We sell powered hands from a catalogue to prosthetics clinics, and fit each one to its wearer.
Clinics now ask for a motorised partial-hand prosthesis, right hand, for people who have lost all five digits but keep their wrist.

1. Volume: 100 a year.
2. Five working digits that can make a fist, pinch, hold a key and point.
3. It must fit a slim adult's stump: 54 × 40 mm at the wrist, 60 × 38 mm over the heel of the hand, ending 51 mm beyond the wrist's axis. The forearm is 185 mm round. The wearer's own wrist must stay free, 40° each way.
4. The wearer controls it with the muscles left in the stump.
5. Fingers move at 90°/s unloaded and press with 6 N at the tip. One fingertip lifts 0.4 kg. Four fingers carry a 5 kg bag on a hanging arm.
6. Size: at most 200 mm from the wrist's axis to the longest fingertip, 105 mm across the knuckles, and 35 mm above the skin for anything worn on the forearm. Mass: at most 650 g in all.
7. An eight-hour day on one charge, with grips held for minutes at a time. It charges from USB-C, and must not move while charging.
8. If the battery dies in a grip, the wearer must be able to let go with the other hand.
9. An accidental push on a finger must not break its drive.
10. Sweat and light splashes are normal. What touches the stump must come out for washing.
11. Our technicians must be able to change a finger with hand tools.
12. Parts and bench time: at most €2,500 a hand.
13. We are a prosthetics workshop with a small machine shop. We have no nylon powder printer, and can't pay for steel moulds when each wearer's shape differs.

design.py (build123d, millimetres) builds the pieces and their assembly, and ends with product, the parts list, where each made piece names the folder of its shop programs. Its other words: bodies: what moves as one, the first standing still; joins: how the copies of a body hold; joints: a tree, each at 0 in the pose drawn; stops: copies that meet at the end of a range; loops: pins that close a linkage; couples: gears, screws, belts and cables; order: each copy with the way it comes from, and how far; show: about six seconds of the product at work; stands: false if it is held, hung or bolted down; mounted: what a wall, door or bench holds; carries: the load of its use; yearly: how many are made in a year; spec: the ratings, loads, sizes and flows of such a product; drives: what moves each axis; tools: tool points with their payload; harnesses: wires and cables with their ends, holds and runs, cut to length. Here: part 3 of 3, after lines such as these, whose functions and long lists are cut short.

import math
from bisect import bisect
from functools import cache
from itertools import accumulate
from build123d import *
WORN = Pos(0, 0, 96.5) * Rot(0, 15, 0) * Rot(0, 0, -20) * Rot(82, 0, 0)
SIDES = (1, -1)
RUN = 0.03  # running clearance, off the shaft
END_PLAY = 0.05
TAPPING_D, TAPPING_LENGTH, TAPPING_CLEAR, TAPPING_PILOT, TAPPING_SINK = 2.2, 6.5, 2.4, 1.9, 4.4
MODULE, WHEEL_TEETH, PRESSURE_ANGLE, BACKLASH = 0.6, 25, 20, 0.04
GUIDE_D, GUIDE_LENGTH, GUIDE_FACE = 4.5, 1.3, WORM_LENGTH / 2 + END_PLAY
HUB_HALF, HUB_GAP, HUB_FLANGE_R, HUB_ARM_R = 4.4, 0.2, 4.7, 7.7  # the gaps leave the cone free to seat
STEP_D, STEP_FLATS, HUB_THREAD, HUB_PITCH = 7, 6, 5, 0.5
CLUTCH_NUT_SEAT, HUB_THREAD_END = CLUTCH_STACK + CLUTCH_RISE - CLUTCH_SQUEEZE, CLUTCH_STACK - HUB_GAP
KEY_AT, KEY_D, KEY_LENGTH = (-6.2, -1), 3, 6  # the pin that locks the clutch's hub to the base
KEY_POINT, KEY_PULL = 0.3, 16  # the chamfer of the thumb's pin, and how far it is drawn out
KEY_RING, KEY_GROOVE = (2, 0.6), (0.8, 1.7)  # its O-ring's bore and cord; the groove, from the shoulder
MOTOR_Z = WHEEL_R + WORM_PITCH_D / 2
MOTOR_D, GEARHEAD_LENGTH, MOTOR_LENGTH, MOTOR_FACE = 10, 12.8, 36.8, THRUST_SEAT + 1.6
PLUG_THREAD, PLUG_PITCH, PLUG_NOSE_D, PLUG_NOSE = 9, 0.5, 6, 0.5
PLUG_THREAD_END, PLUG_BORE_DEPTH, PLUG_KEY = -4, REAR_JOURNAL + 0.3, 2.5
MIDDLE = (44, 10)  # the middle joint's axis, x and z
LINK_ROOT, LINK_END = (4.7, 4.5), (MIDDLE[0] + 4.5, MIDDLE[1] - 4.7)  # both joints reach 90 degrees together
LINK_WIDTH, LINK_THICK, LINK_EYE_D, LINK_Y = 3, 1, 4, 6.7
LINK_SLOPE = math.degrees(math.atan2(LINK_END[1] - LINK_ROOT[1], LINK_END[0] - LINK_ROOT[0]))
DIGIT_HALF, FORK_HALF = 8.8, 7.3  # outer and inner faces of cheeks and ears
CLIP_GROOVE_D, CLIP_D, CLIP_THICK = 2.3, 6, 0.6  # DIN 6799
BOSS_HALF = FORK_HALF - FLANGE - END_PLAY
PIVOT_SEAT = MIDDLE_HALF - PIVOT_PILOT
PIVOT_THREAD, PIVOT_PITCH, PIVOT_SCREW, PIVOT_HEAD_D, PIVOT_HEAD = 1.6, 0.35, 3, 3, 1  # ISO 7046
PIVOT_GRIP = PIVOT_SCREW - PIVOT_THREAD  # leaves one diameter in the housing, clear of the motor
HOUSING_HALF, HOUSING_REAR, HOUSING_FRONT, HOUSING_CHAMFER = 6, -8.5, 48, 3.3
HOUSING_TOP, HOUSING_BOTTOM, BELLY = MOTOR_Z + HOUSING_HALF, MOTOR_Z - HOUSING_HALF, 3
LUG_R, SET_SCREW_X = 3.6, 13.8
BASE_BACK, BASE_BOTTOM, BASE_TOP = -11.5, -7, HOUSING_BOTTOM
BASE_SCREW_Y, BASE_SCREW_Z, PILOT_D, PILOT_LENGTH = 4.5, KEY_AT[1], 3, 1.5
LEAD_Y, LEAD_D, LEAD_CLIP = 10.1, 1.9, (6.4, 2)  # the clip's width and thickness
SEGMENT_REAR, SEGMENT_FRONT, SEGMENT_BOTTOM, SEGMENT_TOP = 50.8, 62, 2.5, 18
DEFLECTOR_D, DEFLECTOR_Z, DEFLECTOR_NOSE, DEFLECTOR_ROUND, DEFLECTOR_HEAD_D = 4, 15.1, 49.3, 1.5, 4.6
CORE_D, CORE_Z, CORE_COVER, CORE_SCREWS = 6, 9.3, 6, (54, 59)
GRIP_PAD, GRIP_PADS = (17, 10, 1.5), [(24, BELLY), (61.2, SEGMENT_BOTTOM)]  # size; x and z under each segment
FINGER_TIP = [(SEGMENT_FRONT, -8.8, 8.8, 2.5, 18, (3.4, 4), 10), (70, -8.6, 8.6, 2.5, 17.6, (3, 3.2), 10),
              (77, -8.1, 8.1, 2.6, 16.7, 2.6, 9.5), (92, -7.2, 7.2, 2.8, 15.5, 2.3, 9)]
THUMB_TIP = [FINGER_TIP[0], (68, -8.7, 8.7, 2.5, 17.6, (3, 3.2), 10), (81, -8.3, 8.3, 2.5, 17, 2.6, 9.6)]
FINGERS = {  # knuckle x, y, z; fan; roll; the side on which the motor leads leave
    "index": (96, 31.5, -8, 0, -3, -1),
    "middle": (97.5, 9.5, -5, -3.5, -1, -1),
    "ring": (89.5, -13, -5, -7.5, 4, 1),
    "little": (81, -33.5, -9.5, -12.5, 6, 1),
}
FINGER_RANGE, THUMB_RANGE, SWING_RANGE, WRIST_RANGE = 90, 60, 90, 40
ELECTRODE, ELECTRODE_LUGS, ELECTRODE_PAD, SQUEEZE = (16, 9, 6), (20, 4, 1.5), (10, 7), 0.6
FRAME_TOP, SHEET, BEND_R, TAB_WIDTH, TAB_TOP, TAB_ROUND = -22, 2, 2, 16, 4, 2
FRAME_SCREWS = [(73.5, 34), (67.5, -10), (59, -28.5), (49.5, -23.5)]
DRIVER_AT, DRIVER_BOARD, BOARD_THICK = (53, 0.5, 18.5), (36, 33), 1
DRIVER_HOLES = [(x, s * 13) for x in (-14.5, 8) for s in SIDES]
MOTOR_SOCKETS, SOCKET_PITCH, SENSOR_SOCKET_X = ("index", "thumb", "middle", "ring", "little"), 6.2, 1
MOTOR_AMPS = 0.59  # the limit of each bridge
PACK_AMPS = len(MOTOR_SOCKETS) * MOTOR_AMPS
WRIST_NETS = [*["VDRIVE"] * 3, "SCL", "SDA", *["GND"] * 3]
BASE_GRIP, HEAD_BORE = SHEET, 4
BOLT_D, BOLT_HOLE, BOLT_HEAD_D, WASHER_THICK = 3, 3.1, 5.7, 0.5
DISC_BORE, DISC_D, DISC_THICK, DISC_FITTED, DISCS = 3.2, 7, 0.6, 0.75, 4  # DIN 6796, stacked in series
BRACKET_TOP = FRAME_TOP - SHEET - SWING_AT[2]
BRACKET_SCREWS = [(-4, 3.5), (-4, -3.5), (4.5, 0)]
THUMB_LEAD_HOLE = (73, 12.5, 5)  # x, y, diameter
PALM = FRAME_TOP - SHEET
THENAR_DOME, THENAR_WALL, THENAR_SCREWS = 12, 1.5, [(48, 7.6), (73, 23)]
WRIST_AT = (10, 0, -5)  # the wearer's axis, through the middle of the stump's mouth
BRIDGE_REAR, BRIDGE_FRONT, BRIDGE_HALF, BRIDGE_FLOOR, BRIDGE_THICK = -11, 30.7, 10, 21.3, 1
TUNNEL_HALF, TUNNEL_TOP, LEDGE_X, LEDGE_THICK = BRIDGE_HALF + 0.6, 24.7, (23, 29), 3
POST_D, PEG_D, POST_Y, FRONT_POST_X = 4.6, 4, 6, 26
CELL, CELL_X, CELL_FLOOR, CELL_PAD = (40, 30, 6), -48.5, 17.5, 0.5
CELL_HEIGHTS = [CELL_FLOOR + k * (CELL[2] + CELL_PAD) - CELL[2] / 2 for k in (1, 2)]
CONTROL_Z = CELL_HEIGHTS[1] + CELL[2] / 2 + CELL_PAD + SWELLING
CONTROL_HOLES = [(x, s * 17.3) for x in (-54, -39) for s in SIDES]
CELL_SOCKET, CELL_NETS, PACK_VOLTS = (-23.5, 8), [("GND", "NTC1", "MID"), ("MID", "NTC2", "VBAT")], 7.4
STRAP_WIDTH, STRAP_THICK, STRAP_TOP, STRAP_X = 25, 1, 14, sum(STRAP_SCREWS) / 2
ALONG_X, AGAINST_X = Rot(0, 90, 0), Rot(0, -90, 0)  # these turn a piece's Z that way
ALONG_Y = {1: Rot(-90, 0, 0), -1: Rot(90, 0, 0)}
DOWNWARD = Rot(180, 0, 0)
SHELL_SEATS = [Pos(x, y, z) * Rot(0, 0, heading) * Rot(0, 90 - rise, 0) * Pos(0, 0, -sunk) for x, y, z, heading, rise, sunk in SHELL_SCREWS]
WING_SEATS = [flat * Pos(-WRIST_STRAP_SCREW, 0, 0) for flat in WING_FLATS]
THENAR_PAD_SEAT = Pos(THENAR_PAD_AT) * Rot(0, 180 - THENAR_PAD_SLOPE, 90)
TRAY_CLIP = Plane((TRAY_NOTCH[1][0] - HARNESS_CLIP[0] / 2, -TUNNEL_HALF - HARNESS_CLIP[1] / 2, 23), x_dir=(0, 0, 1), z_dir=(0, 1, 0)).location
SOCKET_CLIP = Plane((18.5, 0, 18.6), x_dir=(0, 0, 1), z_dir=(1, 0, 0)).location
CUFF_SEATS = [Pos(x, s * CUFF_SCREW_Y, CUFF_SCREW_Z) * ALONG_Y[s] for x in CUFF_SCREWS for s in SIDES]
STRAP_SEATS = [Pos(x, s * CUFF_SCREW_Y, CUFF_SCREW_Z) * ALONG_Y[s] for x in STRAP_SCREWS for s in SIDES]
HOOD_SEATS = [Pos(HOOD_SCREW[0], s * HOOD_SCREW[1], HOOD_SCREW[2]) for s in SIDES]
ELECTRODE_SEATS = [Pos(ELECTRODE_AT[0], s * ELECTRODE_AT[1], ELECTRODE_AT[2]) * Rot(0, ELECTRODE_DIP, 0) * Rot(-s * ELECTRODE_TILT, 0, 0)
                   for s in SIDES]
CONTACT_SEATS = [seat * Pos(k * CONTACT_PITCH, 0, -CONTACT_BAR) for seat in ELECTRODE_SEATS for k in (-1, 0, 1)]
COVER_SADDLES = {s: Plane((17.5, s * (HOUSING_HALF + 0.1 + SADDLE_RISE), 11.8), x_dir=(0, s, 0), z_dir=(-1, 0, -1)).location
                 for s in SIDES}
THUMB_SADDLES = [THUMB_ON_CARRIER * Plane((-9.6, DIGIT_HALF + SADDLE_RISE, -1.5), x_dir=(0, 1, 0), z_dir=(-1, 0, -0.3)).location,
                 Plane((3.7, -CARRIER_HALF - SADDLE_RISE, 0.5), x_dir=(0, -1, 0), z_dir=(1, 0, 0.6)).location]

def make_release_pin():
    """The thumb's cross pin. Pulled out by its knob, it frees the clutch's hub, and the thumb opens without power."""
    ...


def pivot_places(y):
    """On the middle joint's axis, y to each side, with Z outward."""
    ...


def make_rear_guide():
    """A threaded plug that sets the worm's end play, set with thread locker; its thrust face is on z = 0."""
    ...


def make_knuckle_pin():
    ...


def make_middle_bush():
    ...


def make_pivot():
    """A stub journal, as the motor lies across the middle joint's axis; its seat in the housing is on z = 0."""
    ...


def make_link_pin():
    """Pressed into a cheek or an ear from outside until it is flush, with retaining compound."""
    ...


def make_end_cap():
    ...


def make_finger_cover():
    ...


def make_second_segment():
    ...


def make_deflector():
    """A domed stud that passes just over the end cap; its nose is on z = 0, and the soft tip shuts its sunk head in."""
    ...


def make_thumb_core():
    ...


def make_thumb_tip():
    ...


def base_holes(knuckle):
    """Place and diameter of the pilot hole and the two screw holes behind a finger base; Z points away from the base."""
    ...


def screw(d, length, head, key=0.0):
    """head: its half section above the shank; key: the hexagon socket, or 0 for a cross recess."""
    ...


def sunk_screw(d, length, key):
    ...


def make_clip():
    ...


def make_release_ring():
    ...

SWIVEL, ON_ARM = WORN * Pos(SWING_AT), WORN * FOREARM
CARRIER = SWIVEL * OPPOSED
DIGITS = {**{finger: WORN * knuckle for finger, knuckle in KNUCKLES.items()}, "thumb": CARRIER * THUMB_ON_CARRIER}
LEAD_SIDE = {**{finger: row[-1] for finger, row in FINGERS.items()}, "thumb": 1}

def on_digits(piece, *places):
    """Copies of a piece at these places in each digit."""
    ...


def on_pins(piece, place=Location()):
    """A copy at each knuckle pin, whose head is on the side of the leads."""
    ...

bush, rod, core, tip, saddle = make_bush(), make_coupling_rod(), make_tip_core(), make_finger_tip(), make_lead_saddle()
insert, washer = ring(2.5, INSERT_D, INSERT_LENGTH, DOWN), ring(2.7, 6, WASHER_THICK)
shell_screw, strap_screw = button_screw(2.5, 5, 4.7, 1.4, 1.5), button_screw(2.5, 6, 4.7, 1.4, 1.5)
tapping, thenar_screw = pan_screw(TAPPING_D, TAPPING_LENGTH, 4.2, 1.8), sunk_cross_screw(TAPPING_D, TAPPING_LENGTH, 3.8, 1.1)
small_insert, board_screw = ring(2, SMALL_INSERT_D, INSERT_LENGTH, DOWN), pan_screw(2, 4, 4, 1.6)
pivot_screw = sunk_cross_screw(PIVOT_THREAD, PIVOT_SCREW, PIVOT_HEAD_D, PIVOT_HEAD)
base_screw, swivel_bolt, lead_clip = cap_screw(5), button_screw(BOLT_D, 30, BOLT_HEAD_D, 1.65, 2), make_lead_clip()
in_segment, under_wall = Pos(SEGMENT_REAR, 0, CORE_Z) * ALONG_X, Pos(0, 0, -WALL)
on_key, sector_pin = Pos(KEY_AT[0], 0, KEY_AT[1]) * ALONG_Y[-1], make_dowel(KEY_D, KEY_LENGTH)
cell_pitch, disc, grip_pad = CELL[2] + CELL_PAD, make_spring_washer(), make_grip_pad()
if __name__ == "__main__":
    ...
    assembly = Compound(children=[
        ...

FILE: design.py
        *on_digits(make_rear_guide(), Pos(-GUIDE_FACE, 0, MOTOR_Z) * ALONG_X),  # Rear guide
        *on_digits(screw(2, 3, [(1, 0)], 0.9), Pos(SET_SCREW_X, 0, BELLY + RUN / 2) * DOWNWARD),  # Set screw
        *on_digits(make_end_cap()),  # End cap
        *on_digits(make_finger_cover()),  # Finger cover
        *on_pins(make_knuckle_pin()),  # Knuckle pin
        *on_pins(make_clip(), Pos(0, 0, -2 * DIGIT_HALF - CLIP_THICK - END_PLAY / 2) * Rot(0, 0, 180)),  # Clip
        *on_digits(bush, *[Pos(0, s * BOSS_HALF, 0) * ALONG_Y[-s] for s in SIDES]),  # Bush
        *on_digits(make_middle_bush(), *pivot_places(FORK_HALF)),  # Middle bush
        *on_digits(make_pivot(), *pivot_places(PIVOT_SEAT)),  # Pivot
        *on_digits(pivot_screw, *pivot_places(PIVOT_SEAT + PIVOT_GRIP)),  # Pivot screw
        *on_digits(rod, *[Pos(LINK_ROOT[0], s * (LINK_Y - LINK_THICK / 2), LINK_ROOT[1]) * Rot(0, -LINK_SLOPE, 0) * ALONG_Y[s]
                          for s in SIDES]),  # Coupling rod
        *on_digits(make_link_pin(), *[Pos(x, s * FORK_HALF, z) * ALONG_Y[s] for s in SIDES for x, z in (LINK_ROOT, LINK_END)]),  # Link pin
        *[DIGITS[finger] * on_key * Pos(0, 0, DIGIT_HALF - KEY_LENGTH) * sector_pin for finger in FINGERS],  # Sector pin
        DIGITS["thumb"] * on_key * Pos(0, 0, DIGIT_HALF) * make_release_pin(),  # Release pin-1
        DIGITS["thumb"] * on_key * Pos(0, 0, DIGIT_HALF - sum(KEY_GROOVE) / 2) * make_release_ring(),  # Release ring-1
        *on_digits(grip_pad, *[Pos(x, 0, z) * DOWNWARD for x, z in GRIP_PADS]),  # Grip pad
        WORN * THENAR_PAD_SEAT * grip_pad,  # Grip pad-11
        *on_digits(make_second_segment()),  # Second segment
        *on_digits(make_deflector(), Pos(DEFLECTOR_NOSE, 0, DEFLECTOR_Z) * AGAINST_X),  # Deflector
        *[DIGITS[finger] * in_segment * core for finger in FINGERS],  # Tip core
        *[DIGITS[finger] * tip for finger in FINGERS],  # Finger tip
        DIGITS["thumb"] * in_segment * make_thumb_core(),  # Thumb core-1
        DIGITS["thumb"] * make_thumb_tip(),  # Thumb tip-1
        *on_digits(sunk_screw(2, 8, 1.3), *[Pos(x, 0, SEGMENT_BOTTOM) * DOWNWARD for x in CORE_SCREWS]),  # Core screw
        *[base_holes(DIGITS[finger])[0][0] * Pos(0, 0, SHEET) * Rot(0, 0, 90 - 90 * LEAD_SIDE[finger]) * lead_clip
          for finger in FINGERS],  # Lead clip
        *[seat * Pos(0, 0, BASE_GRIP) * base_screw for digit in DIGITS.values() for seat, _ in base_holes(digit)[1:]],  # Base screw
        *[WORN * Pos(x, y, FRAME_TOP - SHEET) * DOWNWARD * shell_screw for x, y in FRAME_SCREWS],  # Frame screw
        *[WORN * Pos(x, y, FRAME_TOP) * DOWNWARD * insert for x, y in FRAME_SCREWS],  # Insert
        *[WORN * seat * under_wall * insert for seat in SHELL_SEATS],  # Insert
        *[ON_ARM * seat * under_wall * insert for seat in CUFF_SEATS + HOOD_SEATS + STRAP_SEATS],  # Insert
        *[WORN * seat * insert for seat in WING_SEATS],  # Insert
        *[WORN * seat * Pos(0, 0, WASHER_THICK) * shell_screw for seat in SHELL_SEATS[:2]],  # Shell screw
        *[WORN * seat * shell_screw for seat in SHELL_SEATS[2:]],  # Shell screw
        *[ON_ARM * seat * shell_screw for seat in CUFF_SEATS],  # Shell screw
        *[ON_ARM * seat * Pos(0, 0, WASHER_THICK) * shell_screw for seat in HOOD_SEATS],  # Shell screw
        *[WORN * seat * Pos(0, 0, STRAP_THICK + WASHER_THICK) * shell_screw for seat in WING_SEATS],  # Shell screw
        *[ON_ARM * seat * Pos(0, 0, STRAP_THICK + WASHER_THICK) * strap_screw for seat in STRAP_SEATS],  # Strap screw
        *[ON_ARM * seat * washer for seat in HOOD_SEATS],  # Washer
        *[ON_ARM * seat * Pos(0, 0, STRAP_THICK) * washer for seat in STRAP_SEATS],  # Washer
        *[WORN * seat * washer for seat in SHELL_SEATS[:2]],  # Washer
        *[WORN * seat * Pos(0, 0, STRAP_THICK) * washer for seat in WING_SEATS],  # Washer
        *[WORN * Pos(DRIVER_AT) * Pos(x, y) * small_insert for x, y in DRIVER_HOLES],  # Small insert
        *[WORN * Pos(DRIVER_AT) * Pos(x, y, BOARD_THICK) * board_screw for x, y in DRIVER_HOLES],  # Board screw
        *[WORN * Pos(x, y, FRAME_TOP) * thenar_screw for x, y in THENAR_SCREWS],  # Thenar screw
        *[ON_ARM * Pos(x, y, CONTROL_Z + BOARD_THICK) * tapping for x, y in CONTROL_HOLES],  # Tapping screw
        *[ON_ARM * Pos(FRONT_POST_X, s * POST_Y, BRIDGE_FLOOR - LEDGE_THICK) * DOWNWARD * tapping for s in SIDES],  # Tapping screw
    ])


# ---- The product
BLUE, RED = "#1238c4 paint", "#d8101c paint"
STAINLESS = {"material": "stainless steel 304", "finish": "stainless steel"}
GEARMOTOR = "coreless DC gear motor 10 x 37, 32:1, 7.4 V 0.35 A, 385 rpm"
THRUST = {"bought": "ball thrust bearing F3-8M, 3 x 8 x 3.5, 480 N static", "material": "bearing steel 100Cr6", "finish": "steel"}


def made(name, material, finish, **more):
    return {name: {"folder": name.lower().replace(" ", "_"), "material": material, "finish": finish, **more}}


def thread(male, d, pitch, start, end):
    return {"male": male, "d": d, "pitch": pitch, "from": list(start), "to": list(end)}


def at(place, *point):
    """A point of that frame, in the product's."""
    return list((place * Pos(*point)).position)


def way(place, *direction):
    return list(((place * Pos(*direction)).position - place.position).normalized())


def copies(name, first, last):
    return [f"{name}-{k}" for k in range(first, last + 1)]


def digit_copies(name):
    """The copies in one digit, by piece; pairs are listed +Y side first."""
    n = list(DIGITS).index(name) + 1
    single = ("Finger base", "Wheel sector", "Drive housing", "Gearmotor", "Gearmotor shaft", "Worm", "Front guide",
              "Rear guide", "Set screw", "End cap", "Finger cover", "Knuckle pin", "Clip", "Second segment", "Deflector",
              "Thrust race", "Thrust bearing", "Sector pin", "Clutch hub", "Clutch washer", "Clutch nut")
    paired = ("Bush", "Middle bush", "Pivot", "Pivot screw", "Coupling rod", "Core screw", "Base screw", "Grip pad", "Clutch spring")
    c = {piece: f"{piece}-{n}" for piece in (*single, "Tip core", "Finger tip")}
    c |= {piece: copies(piece, 2 * n - 1, 2 * n) for piece in paired} | {"Link pin": copies("Link pin", 4 * n - 3, 4 * n)}
    if name == "thumb":
        c |= {"Tip core": "Thumb core-1", "Finger tip": "Thumb tip-1"}
    return c


pieces = {
    **made("Cuff tray", "PETG", "black plastic"),
    **made("Cuff shell", "resin", BLUE),
    **made("Surround", "resin", RED),
    **made("Button", "silicone", "#9cf5b0 plastic"),
    **made("Control board", "FR4", "green plastic"),
    **made("Cell pad", "foam", "dark grey foam"),
    **made("Cuff pad", "foam", "black foam"),

    **made("Strap", "fabric", "black fabric"),
    **made("Buckle tab", "fabric", "black fabric"),
    **made("Wrist strap", "fabric", "black fabric"),
    **made("Wrist tab", "fabric", "black fabric"),
    **made("Buckle", "stainless steel 304", "stainless steel"),
    **made("Wrist bridge", "rubber", "#2b2622 plastic"),
    **made("Wrist cover", "resin", RED),
    **made("Socket", "PETG", "#1b1d24 plastic"),
    **made("Liner", "silicone", "#b98a72 plastic"),
    **made("Skin contact", "stainless steel 304", "stainless steel"),
    **made("Electrode pad", "foam", "black foam"),
    **made("Hand shell", "resin", BLUE),
    **made("Knuckle frame", "aluminium 5052-H32", "black anodised aluminium"),
    **made("Lead clip", "resin", "black plastic"),
    **made("Lead saddle", "resin", "black plastic"),
    **made("Thenar cover", "resin", BLUE),
    **made("Palm pad", "rubber", "black rubber"),
    **made("Driver board", "FR4", "green plastic"),
    **made("Thumb bracket", "stainless steel 304", "stainless steel",
           threads=[thread(False, 2, 0.4, (x, y, BRACKET_TOP), (x, y, BRACKET_TOP - SHEET)) for x, y in BRACKET_SCREWS]),
    **made("Thumb carrier", "aluminium 7075-T6", "aluminium"),
    **made("Friction washer", "brass C260", "brass"),
    **made("Swivel sleeve", "phosphor bronze", "bronze"),
    **made("Finger base", "aluminium 7075-T6", "aluminium",
           threads=[thread(False, 2, 0.4, *[(x, s * BASE_SCREW_Y, BASE_SCREW_Z) for x in (BASE_BACK, KEY_AT[0])]) for s in SIDES]),
    **made("Wheel sector", "phosphor bronze", "bronze"),
    **made("Clutch hub", "stainless steel 303", "stainless steel",
           threads=[thread(True, HUB_THREAD, HUB_PITCH, (0, 0, HUB_THREAD_END), (0, 0, HUB_HALF))]),
    **made("Clutch washer", "stainless steel 304", "stainless steel"),
    **made("Drive housing", "aluminium 7075-T6", "black anodised aluminium", threads=[
        thread(False, PLUG_THREAD, PLUG_PITCH, (HOUSING_REAR, 0, MOTOR_Z), (PLUG_THREAD_END, 0, MOTOR_Z)),
        thread(False, 2, 0.4, (SET_SCREW_X, 0, 0), (SET_SCREW_X, 0, MOTOR_Z - MOTOR_D / 2)),
        *[thread(False, PIVOT_THREAD, PIVOT_PITCH, *[(MIDDLE[0], s * y, MIDDLE[1]) for y in (PIVOT_SEAT, MOTOR_D / 2)])
          for s in SIDES]]),
    **made("Worm", "stainless steel 420", "steel"),
    **made("Front guide", "phosphor bronze", "bronze"),
    **made("Rear guide", "phosphor bronze", "bronze",
           threads=[thread(True, PLUG_THREAD, PLUG_PITCH, (0, 0, HOUSING_REAR + GUIDE_FACE), (0, 0, -PLUG_NOSE))]),
    **made("End cap", "resin", "black plastic"),
    **made("Finger cover", "resin", RED),
    **made("Knuckle pin", "stainless steel 303", "stainless steel"),
    **made("Bush", "phosphor bronze", "bronze"),
    **made("Middle bush", "phosphor bronze", "bronze"),
    **made("Pivot", "stainless steel 303", "stainless steel"),
    **made("Coupling rod", "stainless steel 304", "stainless steel"),
    **made("Link pin", "phosphor bronze", "bronze"),
    **made("Release pin", "stainless steel 303", "stainless steel"),
    **made("Grip pad", "rubber", "black rubber"),
    **made("Second segment", "aluminium 7075-T6", BLUE),
    **made("Deflector", "acetal (POM)", "white plastic"),
    **{name: piece for core in ("Tip core", "Thumb core") for name, piece in made(core, "PA6", "white plastic", threads=[
        thread(False, 2, 0.4, *[(s * CORE_D / 2, 0, x - SEGMENT_REAR) for s in SIDES]) for x in CORE_SCREWS]).items()},
    **made("Finger tip", "silicone", "black rubber"),
    **made("Thumb tip", "silicone", "black rubber"),
    "Gearmotor": {"bought": GEARMOTOR, "material": "steel", "finish": "steel", "grams": 17},
    "Gearmotor shaft": {"bought": GEARMOTOR, "material": "steel", "finish": "steel", "grams": 0.3},
    "Thrust bearing": {**THRUST, "grams": 0.5},
    "Thrust race": {**THRUST, "grams": 0.3},
    "Release ring": {"bought": "ORING 2x0.6"},
    "Cell": {"bought": "lithium-polymer cell 603040, 3.7 V 800 mAh 5C, with protection circuit and thermistor",
             "material": "aluminium", "finish": "aluminium", "grams": 16},
    "Electrode": {"bought": "active myoelectric skin sensor 16 x 9 x 6 with two lugs, 3.3 V 1 mA", "material": "ABS",
                  "finish": "grey plastic", "grams": 2},
    **{name: {"bought": size, "finish": "stainless steel"} for name, size in {
        "Stop pin": "ISO2338 3x8", "Swivel bolt": "ISO7380 M3x30", "Swivel nut": "ISO10511 M3",
        "Bracket screw": "ISO10642 M2x4", "Set screw": "ISO4026 M2x3", "Clip": "DIN6799 2.3", "Core screw": "ISO10642 M2x8",
        "Sector pin": "ISO2338 3x6", "Base screw": "ISO4762 M2x5", "Frame screw": "ISO7380 M2.5x5",
        "Shell screw": "ISO7380 M2.5x5", "Strap screw": "ISO7380 M2.5x6", "Washer": "ISO7089 M2.5",
        "Board screw": "ISO7045 M2x4", "Tapping screw": "TAPPING 2.2x6.5", "Clutch nut": "ISO4035 M5x0.5"}.items()},
    "Pivot screw": {"bought": "countersunk cross-recess screw M1.6 x 3, ISO 7046", **STAINLESS,
                    "threads": [thread(True, PIVOT_THREAD, PIVOT_PITCH, (0, 0, -PIVOT_HEAD), (0, 0, -PIVOT_SCREW))]},
    "Thenar screw": {"bought": "countersunk tapping screw 2.2 x 6.5, ISO 7050", **STAINLESS,
                     "threads": [thread(True, TAPPING_D, -0.8, (0, 0, -1.1), (0, 0, -TAPPING_LENGTH))]},
    "Spring washer": {"bought": "conical spring washer 3.2 x 7 x 0.6, DIN 6796", "material": "spring steel", "finish": "zinc steel"},
    "Clutch spring": {"bought": "disc spring 10 x 5.2 x 0.5, 0.75 high when free, DIN 2093 A 10", "material": "spring steel",
                      "finish": "zinc steel"},
    "Grommet": {"bought": "split silicone grommet for a 5 mm hole, bore 1.9", "material": "silicone", "finish": "black rubber"},
    "Insert": {"bought": "INSERT M2.5x3"},
    "Small insert": {"bought": "INSERT M2x3"},
}

bodies = {
    "cuff": ["Cuff tray-1"],
    "hand": ["Socket-1", "Liner-1", "Hand shell-1", "Wrist cover-1", "Knuckle frame-1", "Palm pad-1", "Driver board-1",
             "Thenar cover-1", "Grommet-1", "Thumb bracket-1", "Swivel sleeve-1", "Swivel bolt-1", "Swivel nut-1",
             *copies("Lead clip", 1, 4), *copies("Electrode", 1, 2), *copies("Electrode pad", 1, 2), *copies("Thenar screw", 1, 2),
             *copies("Skin contact", 1, 6),
             *copies("Bracket screw", 1, 3), *copies("Frame screw", 1, 4), *copies("Insert", 1, 8), *copies("Small insert", 1, 4),
             *copies("Shell screw", 1, 4), *copies("Board screw", 1, 4), *copies("Tapping screw", 5, 6), "Grip pad-11",
             "Wrist strap-1", "Wrist tab-1", *copies("Insert", 19, 20), *copies("Shell screw", 11, 12), *copies("Washer", 7, 10)],
    "thumb carrier": ["Thumb carrier-1", "Stop pin-1", "Friction washer-1", *copies("Spring washer", 1, DISCS),
                      *copies("Lead saddle", 1, 2)],
    "release pin": ["Release pin-1", "Release ring-1"],
}
joints = [
    # The wearer's own wrist is the bearing, and moves and holds this joint; the bridge's folds follow it.
    {"name": "wrist", "type": "hinge", "on": "cuff", "moves": "hand", "at": at(ON_ARM, *WRIST_AT), "axis": way(ON_ARM, 0, 1, 0),
     "range": [-WRIST_RANGE, WRIST_RANGE], "flexes": "Wrist bridge-1", "holds_by": "hand"},
    {"name": "thumb swing", "type": "hinge", "on": "hand", "moves": "thumb carrier", "at": at(SWIVEL, 0, 0, 0),
     "axis": way(SWIVEL, 1, 0, 0), "range": [0, SWING_RANGE], "holds_by": ["Friction washer-1", "Thumb bracket-1"]},
    {"name": "thumb release", "type": "turn-slide", "on": "thumb carrier", "moves": "release pin", "comes_out": True,
     "at": at(DIGITS["thumb"], KEY_AT[0], 0, KEY_AT[1]), "axis": way(DIGITS["thumb"], 0, -1, 0), "range": [0, KEY_PULL],
     "holds_by": ["Release ring-1", "Finger base-5"]},
]
# Screws that go into metal are set with thread locker; worms, clutches, guides and bushes are greased.
joins = [
    # The cell pads are double-sided tape, and the other pads self-adhesive
    ["Surround-1", "Cuff shell-1", "glue"], ["Cuff pad-1", "Cuff tray-1", "glue"], ["Cell pad-1", "Cuff tray-1", "glue"],
    ["Cell-1", "Cell pad-1", "glue"], ["Cell pad-2", "Cell-1", "glue"], ["Cell-2", "Cell pad-2", "glue"],
    ["Cell pad-3", "Cell-2", "glue"], ["Wrist bridge-1", "Cuff shell-1", "glue"], ["Grip pad-11", "Thenar cover-1", "glue"],
    *[["Liner-1", contact, "overmould"] for contact in copies("Skin contact", 1, 6)],
    ["Liner-1", "Socket-1", "snap"], *[[f"Electrode pad-{k}", f"Electrode-{k}", "glue"] for k in (1, 2)],
    ["Palm pad-1", "Knuckle frame-1", "glue"], ["Stop pin-1", "Thumb carrier-1", "press"],
    ["Grommet-1", "Knuckle frame-1", "press"], *[[clip, "Knuckle frame-1", "glue"] for clip in copies("Lead clip", 1, 4)],
    ["Lead saddle-1", "Finger base-5", "glue"], ["Lead saddle-2", "Thumb carrier-1", "glue"],
    # The inserts are knurled, and melted in
    *[[insert, "Socket-1", "press"] for insert in copies("Insert", 1, 8) + copies("Insert", 19, 20) + copies("Small insert", 1, 4)],
    *[[insert, "Cuff tray-1", "press"] for insert in copies("Insert", 9, 18)],
]
stops = [{"joint": "thumb swing", "at": end, "between": ["Stop pin-1", "Thumb bracket-1"]} for end in (0, SWING_RANGE)]
loops, couples, drives, tools = [], [], [], []

# Each drive: 12,300 rpm over 32 x 25 is 92 degrees a second, running free. The gearhead passes 80% and the greased worm with its
# bearings 38%, so the motor's 1.7 mN m at 0.35 A is 0.41 N m, and its 3.15 mN m at the 0.59 A limit 0.77 N m. As the rods turn the
# middle joint too, the open finger's lever is 123 mm: 6.2 N at the pad. Lifting the payload palm up takes 0.51 N m for a moment;
# then the worm holds it. With no power, the release pin is pulled, and the thumb is opened and swung aside.
for name, digit in DIGITS.items():
    c, root = digit_copies(name), "thumb carrier" if name == "thumb" else "hand"
    first, second, knuckle, hinge = f"{name} first segment", f"{name} second segment", f"{name} knuckle", way(digit, 0, 1, 0)
    bodies[root] += [c["Finger base"], c["Wheel sector"], c["Knuckle pin"], c["Clip"], *c["Base screw"], *c["Link pin"][::2]]
    bodies[root] += [c["Clutch hub"], c["Clutch washer"], *c["Clutch spring"], c["Clutch nut"]]
    bodies[first] = [c["Drive housing"], c["Gearmotor"], c["Front guide"], c["Rear guide"], c["Set screw"], c["End cap"],
                     c["Finger cover"], c["Thrust bearing"], c["Grip pad"][0], *c["Bush"], *c["Pivot"], *c["Pivot screw"]]
    bodies[second] = [c["Second segment"], c["Deflector"], c["Tip core"], c["Finger tip"], *c["Middle bush"], *c["Core screw"],
                      c["Grip pad"][1], *c["Link pin"][1::2]]
    bodies[f"{name} worm"] = [c["Worm"], c["Gearmotor shaft"], c["Thrust race"]]
    if name in FINGERS:
        bodies[root].append(c["Sector pin"])
        joins.append([c["Sector pin"], c["Finger base"], "press"])  # until flush, with retaining compound
    joints += [
        {"name": knuckle, "type": "hinge", "on": root, "moves": first, "at": at(digit, 0, 0, 0), "axis": hinge,
         "range": [0, THUMB_RANGE if name == "thumb" else FINGER_RANGE]},
        {"name": f"{name} middle joint", "type": "hinge", "on": first, "moves": second,
         "at": at(digit, MIDDLE[0], 0, MIDDLE[1]), "axis": hinge},
        {"name": f"{name} worm", "type": "hinge", "on": first, "moves": f"{name} worm", "at": at(digit, 0, 0, MOTOR_Z),
         "axis": way(digit, 1, 0, 0)},
    ]
    for s, letter, rod_copy in zip(SIDES, "ab", c["Coupling rod"]):
        link = f"{name} rod {letter}"
        bodies[link] = [rod_copy]
        joints.append({"name": link, "type": "hinge", "on": root, "moves": link,
                       "at": at(digit, LINK_ROOT[0], s * LINK_Y, LINK_ROOT[1]), "axis": hinge})
        loops.append({"between": [link, second], "at": at(digit, LINK_END[0], s * LINK_Y, LINK_END[1]), "axis": hinge})
    # The thumb's stop lies at 90 like the fingers'; past its 60 it stalls on the palm, at about 70
    stops += [{"joint": knuckle, "at": end, "between": [c["Drive housing"], c["Finger base"]]}
              for end in ((0,) if name == "thumb" else (0, FINGER_RANGE))]
    couples.append({"follows": f"{name} worm", "drive": knuckle, "ratio": WHEEL_TEETH, "between": [c["Worm"], c["Wheel sector"]]})
    drives.append({"joint": knuckle, "by": [c["Gearmotor"], c["Gearmotor shaft"]], "rated": 0.4, "peak": 0.76, "speed": 90})
    pad_x = (THUMB_TIP if name == "thumb" else FINGER_TIP)[-1][0] - 7
    tools.append({"on": c["Finger tip"], "at": at(digit, pad_x, 0, SEGMENT_BOTTOM + 1), "payload_kg": 0.4})
    joins += [[c["Rear guide"], c["Drive housing"], "glue"],  # thread locker
              *[[c[piece], c["Drive housing"], "glue"] for piece in ("End cap", "Finger cover", "Front guide")],
              *[[pad, c[piece], "glue"] for pad, piece in zip(c["Grip pad"], ("Drive housing", "Second segment"))],
              *[[pin, c[piece], "press"] for pin, piece in zip(c["Link pin"], 2 * ("Finger base", "Second segment"))],
              [c["Deflector"], c["Second segment"], "press"], [c["Finger tip"], c["Tip core"], "overmould"],
              *[[b, c["Drive housing"], "press"] for b in c["Bush"]],
              *[[b, c["Second segment"], "glue"] for b in c["Middle bush"]]]  # retaining compound


def put(what, place=None, direction=(0, 0, 1), travel=20):
    step = {"put": [what] if isinstance(what, str) else what}
    return step if place is None else {**step, "from": way(place, *direction), "travel": travel}


def each(names, frame, seats):
    """One step for each copy, along its own seat's axis."""
    return [put(name, frame * seat) for name, seat in zip(names, seats)]


def digit_order(name):
    c, digit, s = digit_copies(name), DIGITS[name], LEAD_SIDE[name]
    ahead, behind, both = (1, 0, 0), (-1, 0, 0), [ALONG_Y[side] for side in SIDES]
    return [
        {"group": f"{name} drive", "steps": [
            put(c["Drive housing"]), *each(c["Bush"], digit, both),
            put(c["Front guide"], digit, behind), put([c["Thrust bearing"], c["Thrust race"]], digit, behind),
            put(c["Worm"], digit, behind), put(c["Rear guide"], digit, behind),
            put([c["Gearmotor"], c["Gearmotor shaft"]], digit, ahead, 50), put(c["Set screw"], digit, (0, 0, -1)),
            put(c["End cap"], digit, ahead)]},
        {"group": f"{name} fork", "steps": [put(c["Second segment"]), *each(c["Middle bush"], digit, both)]},
        {"group": f"{name} tip", "steps": [put(c["Tip core"]), put(c["Finger tip"], digit, ahead, 30)]},
        {"group": f"{name} clutch", "steps": [
            put(c["Clutch hub"]),
            *[put(copy, digit, (0, 1, 0)) for copy in (c["Wheel sector"], c["Clutch washer"], *c["Clutch spring"], c["Clutch nut"])]]},
        {"group": name, "steps": [
            put(c["Finger base"]), put("@release" if name == "thumb" else c["Sector pin"], digit, (0, -1, 0)),
            put(f"@{name} clutch", digit, ahead), put(f"@{name} drive", digit, travel=25),
            put(c["Knuckle pin"], digit, (0, s, 0), 22), put(c["Clip"], digit, ahead), put(f"@{name} fork", digit, ahead),
            *each(c["Pivot"], digit, both), *each(c["Pivot screw"], digit, both),
            *[step for k, side in enumerate(SIDES) for step in (
                put(c["Coupling rod"][k], digit, (0, 0, -1)), put(c["Link pin"][2 * k:2 * k + 2], digit, (0, side, 0)))],
            put(c["Deflector"], digit, ahead, 25), put(f"@{name} tip", digit, ahead, 25),
            put(c["Core screw"], digit, (0, 0, -1)), put(c["Finger cover"], digit), put(c["Grip pad"], digit, (0, 0, -1))]},
    ]


order = [
    {"group": "release", "steps": [put("Release pin-1"), put("Release ring-1", DIGITS["thumb"], (0, 1, 0))]},
    *[group for name in DIGITS for group in digit_order(name)],
    {"group": "swivel", "steps": [
        put("Thumb carrier-1"), put("@thumb", DIGITS["thumb"], (1, 0, 0)),
        put(digit_copies("thumb")["Base screw"], DIGITS["thumb"], (-1, 0, 0)),
        put(copies("Lead saddle", 1, 2), WORN, (0, -1, 0)),
        put("Friction washer-1", WORN, (-1, 0, 0)), *[put(disc, WORN, (1, 0, 0)) for disc in copies("Spring washer", 1, DISCS)],
        put("Thumb bracket-1", WORN), put("Stop pin-1", WORN, (-1, 0, 0)), put("Swivel bolt-1", WORN, (-1, 0, 0), 35),
        put("Swivel sleeve-1", WORN, (1, 0, 0)), put("Swivel nut-1", WORN, (1, 0, 0))]},
    {"group": "digits", "steps": [
        put("Knuckle frame-1"),
        *[step for k, finger in enumerate(FINGERS, 1) for step in (
            put(f"@{finger}", DIGITS[finger], (1, 0, 0), 110), put(digit_copies(finger)["Base screw"], DIGITS[finger], (-1, 0, 0)),
            put(f"Lead clip-{k}", DIGITS[finger], (-1, 0, 0)))],
        put("Grommet-1", WORN, (0, 0, -1)),
        put("@swivel", WORN, (0, 0, -1)), put(copies("Bracket screw", 1, 3), WORN),
        {"put": ["Thenar cover-1"],
         "path": [[15 * v for v in way(WORN, 0, -0.1, -1)], [45 * v for v in way(WORN, 0, -1, 0)]]},
        put(copies("Thenar screw", 1, 2), WORN), put("Grip pad-11", WORN * THENAR_PAD_SEAT)]},
    {"group": "tray", "steps": [
        put("Cuff tray-1"), *each(copies("Insert", 9, 18), ON_ARM, CUFF_SEATS + HOOD_SEATS + STRAP_SEATS),
        *[put(copy, ON_ARM) for copy in ("Cell pad-1", "Cell-1", "Cell pad-2", "Cell-2", "Cell pad-3", "Control board-1")],
        put(copies("Tapping screw", 1, 4), ON_ARM)]},
    {"group": "cuff lid", "steps": [put("Cuff shell-1"), put("Button-1", ON_ARM), put("Surround-1", ON_ARM)]},
    {"group": "shells", "steps": [
        put("Hand shell-1"), put("Wrist bridge-1", ON_ARM), put("Wrist cover-1", ON_ARM),
        put(copies("Tapping screw", 5, 6), ON_ARM, (0, 0, -1), 35), put("@cuff lid", ON_ARM, travel=40)]},
    {"group": "buckle", "steps": [put("Buckle-1"), {"put": ["Buckle tab-1"], "in_place": "threaded"}]},
    {"group": "liner", "steps": [put("Liner-1"), *each(copies("Skin contact", 1, 6), WORN, CONTACT_SEATS)]},
    put("Socket-1"), put(copies("Insert", 1, 4), WORN, (0, 0, -1)),
    *each(copies("Insert", 5, 8) + copies("Insert", 19, 20), WORN, SHELL_SEATS + WING_SEATS),
    put(copies("Small insert", 1, 4), WORN), put("@liner", WORN, (-1, 0, 0), 70),
    *each(copies("Electrode", 1, 2), WORN, ELECTRODE_SEATS), *each(copies("Electrode pad", 1, 2), WORN, ELECTRODE_SEATS),
    put("Driver board-1", WORN), put(copies("Board screw", 1, 4), WORN),
    *each(["Wrist tab-1", "Wrist strap-1"], WORN, WING_SEATS),
    *each(copies("Washer", 9, 10), WORN, WING_SEATS), *each(copies("Shell screw", 11, 12), WORN, WING_SEATS),
    {"put": ["@digits"], "path": [[8 * v for v in way(WORN, 1, 0, -0.06)], [70 * v for v in way(WORN, 1, 0, -0.5)]]},
    put(copies("Frame screw", 1, 4), WORN, (0, 0, -1), 10), put("Palm pad-1", WORN, (0, 0, -1), 110),
    put("@tray", ON_ARM, (-1, 0, 0)), put("@shells", WORN, travel=45),
    *each(copies("Washer", 7, 8), WORN, SHELL_SEATS), *each(copies("Shell screw", 1, 4), WORN, SHELL_SEATS),
    put(copies("Washer", 1, 2), ON_ARM),
    *each(copies("Shell screw", 5, 10), ON_ARM, CUFF_SEATS + HOOD_SEATS),
    put("Cuff pad-1", ON_ARM, (0, 0, -1)), put("@buckle", ON_ARM, (0, 1, 0)), {"put": ["Strap-1"], "in_place": "threaded"},
    *each(copies("Washer", 3, 6), ON_ARM, STRAP_SEATS), *each(copies("Strap screw", 1, 4), ON_ARM, STRAP_SEATS),
]


# Rails: two cells in series give 7.4 V and 4 A; past a 4 A fuse and the cut-off transistor it is VDRIVE; each board makes its own
# 3.3 V; USB-C at 5 V charges. Loads: five brushed motors, held to 0.59 A each, so 2.95 A when a full grip stalls, which all plugs
# and wires bear; no brakes, as the worms lock. Sensors: two muscle sensors, a shunt for each motor in place of an encoder, the
# lower cell's thermistor at the charger, and the upper one's at the controller, which can stop the charger. I2C links the boards.
def spot(place, point, direction, key="along", **more):
    return {"at": at(place, *point), key: way(place, *direction), **more}


def gripped(place, copy):
    return spot(place, (0, 0, 0), (0, 0, 1), by=copy, after=copy)


def motor_lead(name):
    """Back along the housing under the cover, in a sleeved loop past the knuckle axis, and up to the driver board."""
    c, digit, s = digit_copies(name), DIGITS[name], LEAD_SIDE[name]
    socket, clip = MOTOR_SOCKETS.index(name), f"Lead clip-{list(DIGITS).index(name) + 1}"
    holds = {"housing": gripped(digit * COVER_SADDLES[s], c["Finger cover"]),
             "base": spot(digit, (BASE_BACK - SHEET - LEAD_CLIP[1] / 2, s * LEAD_Y, BASE_SCREW_Z), (-1, 0, 0), by=clip, after=clip)}
    loop = ["housing", 32 if name == "thumb" else 37, at(digit, 10, s * 10.1, 3.5), at(digit, 0, s * 10.5, -2.5), "base"]
    if name == "thumb":
        holds |= {"base": gripped(CARRIER * THUMB_SADDLES[0], "Lead saddle-1"),
                  "carrier": gripped(CARRIER * THUMB_SADDLES[1], "Lead saddle-2"),
                  "palm": spot(WORN, (*THUMB_LEAD_HOLE[:2], PALM + 0.5), (0, 0, 1), by="Grommet-1", after="Bracket screw-1")}
        loop += [12, "carrier", 32, at(WORN, 64, 11, -33), at(WORN, 71, 12, -30), "palm"]
    runs = [["motor", 30, at(digit, 38, s * 5.6, 15.3), at(digit, 26, s * 6.3, 14.4), "housing"], {"via": loop, "cover": "sleeve"},
            [loop[-1], LEAD_TAILS[socket], at(WORN, 77, DRIVER_AT[1] + (2 - socket) * SOCKET_PITCH, 16.5), "board"]]
    return {"name": f"{name.title()} lead", "after": c["Finger tip"], "holds": holds, "runs": runs,
            "ends": {"motor": spot(digit, (45.6, s * 3.7, 14.5), (-1, s * 0.65, 0.5), "out", by="lead", on=c["Gearmotor"]),
                     "board": {"board": "Driver board-1", "ref": f"J{socket + 1}", "after": "@digits", "keyed": "wire colour"}},
            "wires": [[f"{name.upper()}_{net}", f"motor.{k}", f"board.{k}", f"AWG32 {colour} flex", MOTOR_AMPS]
                      for k, net, colour in ((1, "A", LEAD_COLOURS[socket]), (2, "B", "black"))]}


def sensor_lead(k):
    seat, (length, _, thick) = WORN * ELECTRODE_SEATS[k - 1], ELECTRODE
    return {"name": f"Sensor lead {k}", "after": "Board screw-1",
            "ends": {"sensor": spot(seat, (length / 2, 0, thick), (1, 0, 1), "out", by="lead", on=f"Electrode-{k}", row=way(seat, 0, 1, 0)),
                     "board": {"board": "Driver board-1", "ref": f"J{5 + k}"}},
            "runs": [{"via": ["sensor", 22, at(WORN, 57, SIDES[k - 1] * 25, 17.5), "board"], "cover": "twisted"}],
            "wires": [[net, f"sensor.{pin}", f"board.{pin}", f"AWG32 {colour} flex", 0.001]
                      for pin, net, colour in ((1, "+3V3", "red"), (2, f"EMG{k}", "white"), (3, "GND", "black"))]}


def cell_lead(k):
    s, x, z = SIDES[k % 2], CELL_SOCKET[0], CELL_HEIGHTS[k - 1] - (0.2, 2.2)[k - 1]
    return {"name": f"Cell lead {k}", "after": "Control board-1",
            "ends": {"cell": spot(ON_ARM, (CELL_X + CELL[0] / 2, s * 3, z), (1, 0, 0), "out", by="lead", on=f"Cell-{k}",
                                  row=way(ON_ARM, 0, -1, 0)),
                     "board": {"board": "Control board-1", "ref": f"J{3 - k}", "keyed": "the cells are alike"}},
            "runs": [["cell", 33, at(ON_ARM, x, s * 9, 22.5), at(ON_ARM, x, s * 17, 22), at(ON_ARM, x, s * 20.5, 26.5), "board"]],
            "wires": [[net, f"cell.{pin}", f"board.{pin}", f"AWG24 {colour} silicone", amps]
                      for pin, net, colour, amps in zip((1, 2, 3), CELL_NETS[k - 1], ("black", "yellow", "red"),
                                                        (PACK_AMPS, 0.001, PACK_AMPS))]}


LEAD_COLOURS, LEAD_TAILS = ("red", "white", "orange", "yellow", "blue"), (37, 50, 33, 33, 40)  # by socket
WRIST_WIRES = {"VDRIVE": ("red", PACK_AMPS / 3), "SCL": ("yellow", 0.001), "SDA": ("blue", 0.001), "GND": ("black", PACK_AMPS / 3)}
harnesses = [
    *[motor_lead(name) for name in DIGITS], *[lead(k) for lead in (sensor_lead, cell_lead) for k in (1, 2)],
    {"name": "Wrist harness", "after": "@tray",
     "ends": {"cuff": {"board": "Control board-1", "ref": "J4"}, "hand": {"board": "Driver board-1", "ref": "J8"}},
     "holds": {"tray": spot(ON_ARM * TRAY_CLIP, (0, 0, 0), (0, 0, 1), by="Cuff tray-1"),
               "socket": spot(ON_ARM * SOCKET_CLIP, (0, 0, 0), (0, 0, 1), by="Socket-1")},
     # Between the clips, a service loop lies across the cuff.
     "runs": [["cuff", 31, at(ON_ARM, -12, -5, 30), at(ON_ARM, -12, -13, 30), at(ON_ARM, -14, -17.5, 26.5), "tray",
               58, at(ON_ARM, -16, 2, 23), at(ON_ARM, -11, 12, 23), at(ON_ARM, -2, 10, 21), at(ON_ARM, 7, 2, 19.5), "socket", 13, "hand"]],
     "wires": [[net, f"cuff.{pin}", f"hand.{pin}", f"AWG28 {WRIST_WIRES[net][0]} silicone", WRIST_WIRES[net][1]]
               for pin, net in enumerate(WRIST_NETS, 1)]},
]


def grip(*angles, swing=0, wrist=0):
    """Knuckle angles from the index finger to the little finger, then the thumb's."""
    return {**{f"{name} knuckle": angle for name, angle in zip(DIGITS, angles)}, "thumb swing": swing, "wrist": wrist}


product = {
    "name": "Bionic partial-hand prosthesis",
    "yearly": 100,
    "pieces": pieces,
    "bodies": bodies,
    "joins": joins,
    "joints": joints,
    "loops": loops,
    "couples": couples,
    "drives": drives,
    "tools": tools,
    "stops": stops,
    "harnesses": harnesses,
    "order": order,
    "show": [
        {"light": True, "seconds": 0.4},
        {"move": grip(48, 48, 75, 80, 24, swing=1), "seconds": 0.9},  # tripod pinch
        {"move": grip(0, 0, 0, 0, 0, swing=90, wrist=-15), "seconds": 0.9},
        {"move": grip(90, 90, 90, 90, 29, swing=90, wrist=-25), "seconds": 0.9},  # fist
        {"move": grip(0, 90, 90, 90, 20, swing=90, wrist=20), "seconds": 0.9},  # pointing
        {"move": grip(0, 0, 0, 0, 45, swing=50), "seconds": 0.9},
        {"move": grip(10, 10, 10, 10, 0, swing=50), "seconds": 0.5},
        {"move": grip(50, 55, 60, 65, 34, swing=52), "seconds": 0.6},  # key grip
        {"move": grip(0, 0, 0, 0, 0), "seconds": 0.7},
    ],
    "stands": False,
    "mounted": ["Cuff pad-1", "Strap-1"],  # on the wearer's forearm
    # A 5 kg bag on a hanging arm. Frame and socket lead it to the heel of the stump, behind which the wings are strapped shut.
    "carries": [{"on": copies("Drive housing", 1, 4), "newtons": 50, "way": way(WORN, 1, 0, 0)}],
    "spec": {
        "grams": 525,
        "volts": PACK_VOLTS,
        # The stall force. Under a push of about twice this, the clutch slips and the digit gives way as far as its stop.
        "loads": [{"on": tool["on"], "at": tool["at"], "way": way(digit, 0, 0, 1), "newtons": 6}
                  for tool, digit in zip(tools, DIGITS.values())],
        "run_hours": 8,
    },
}
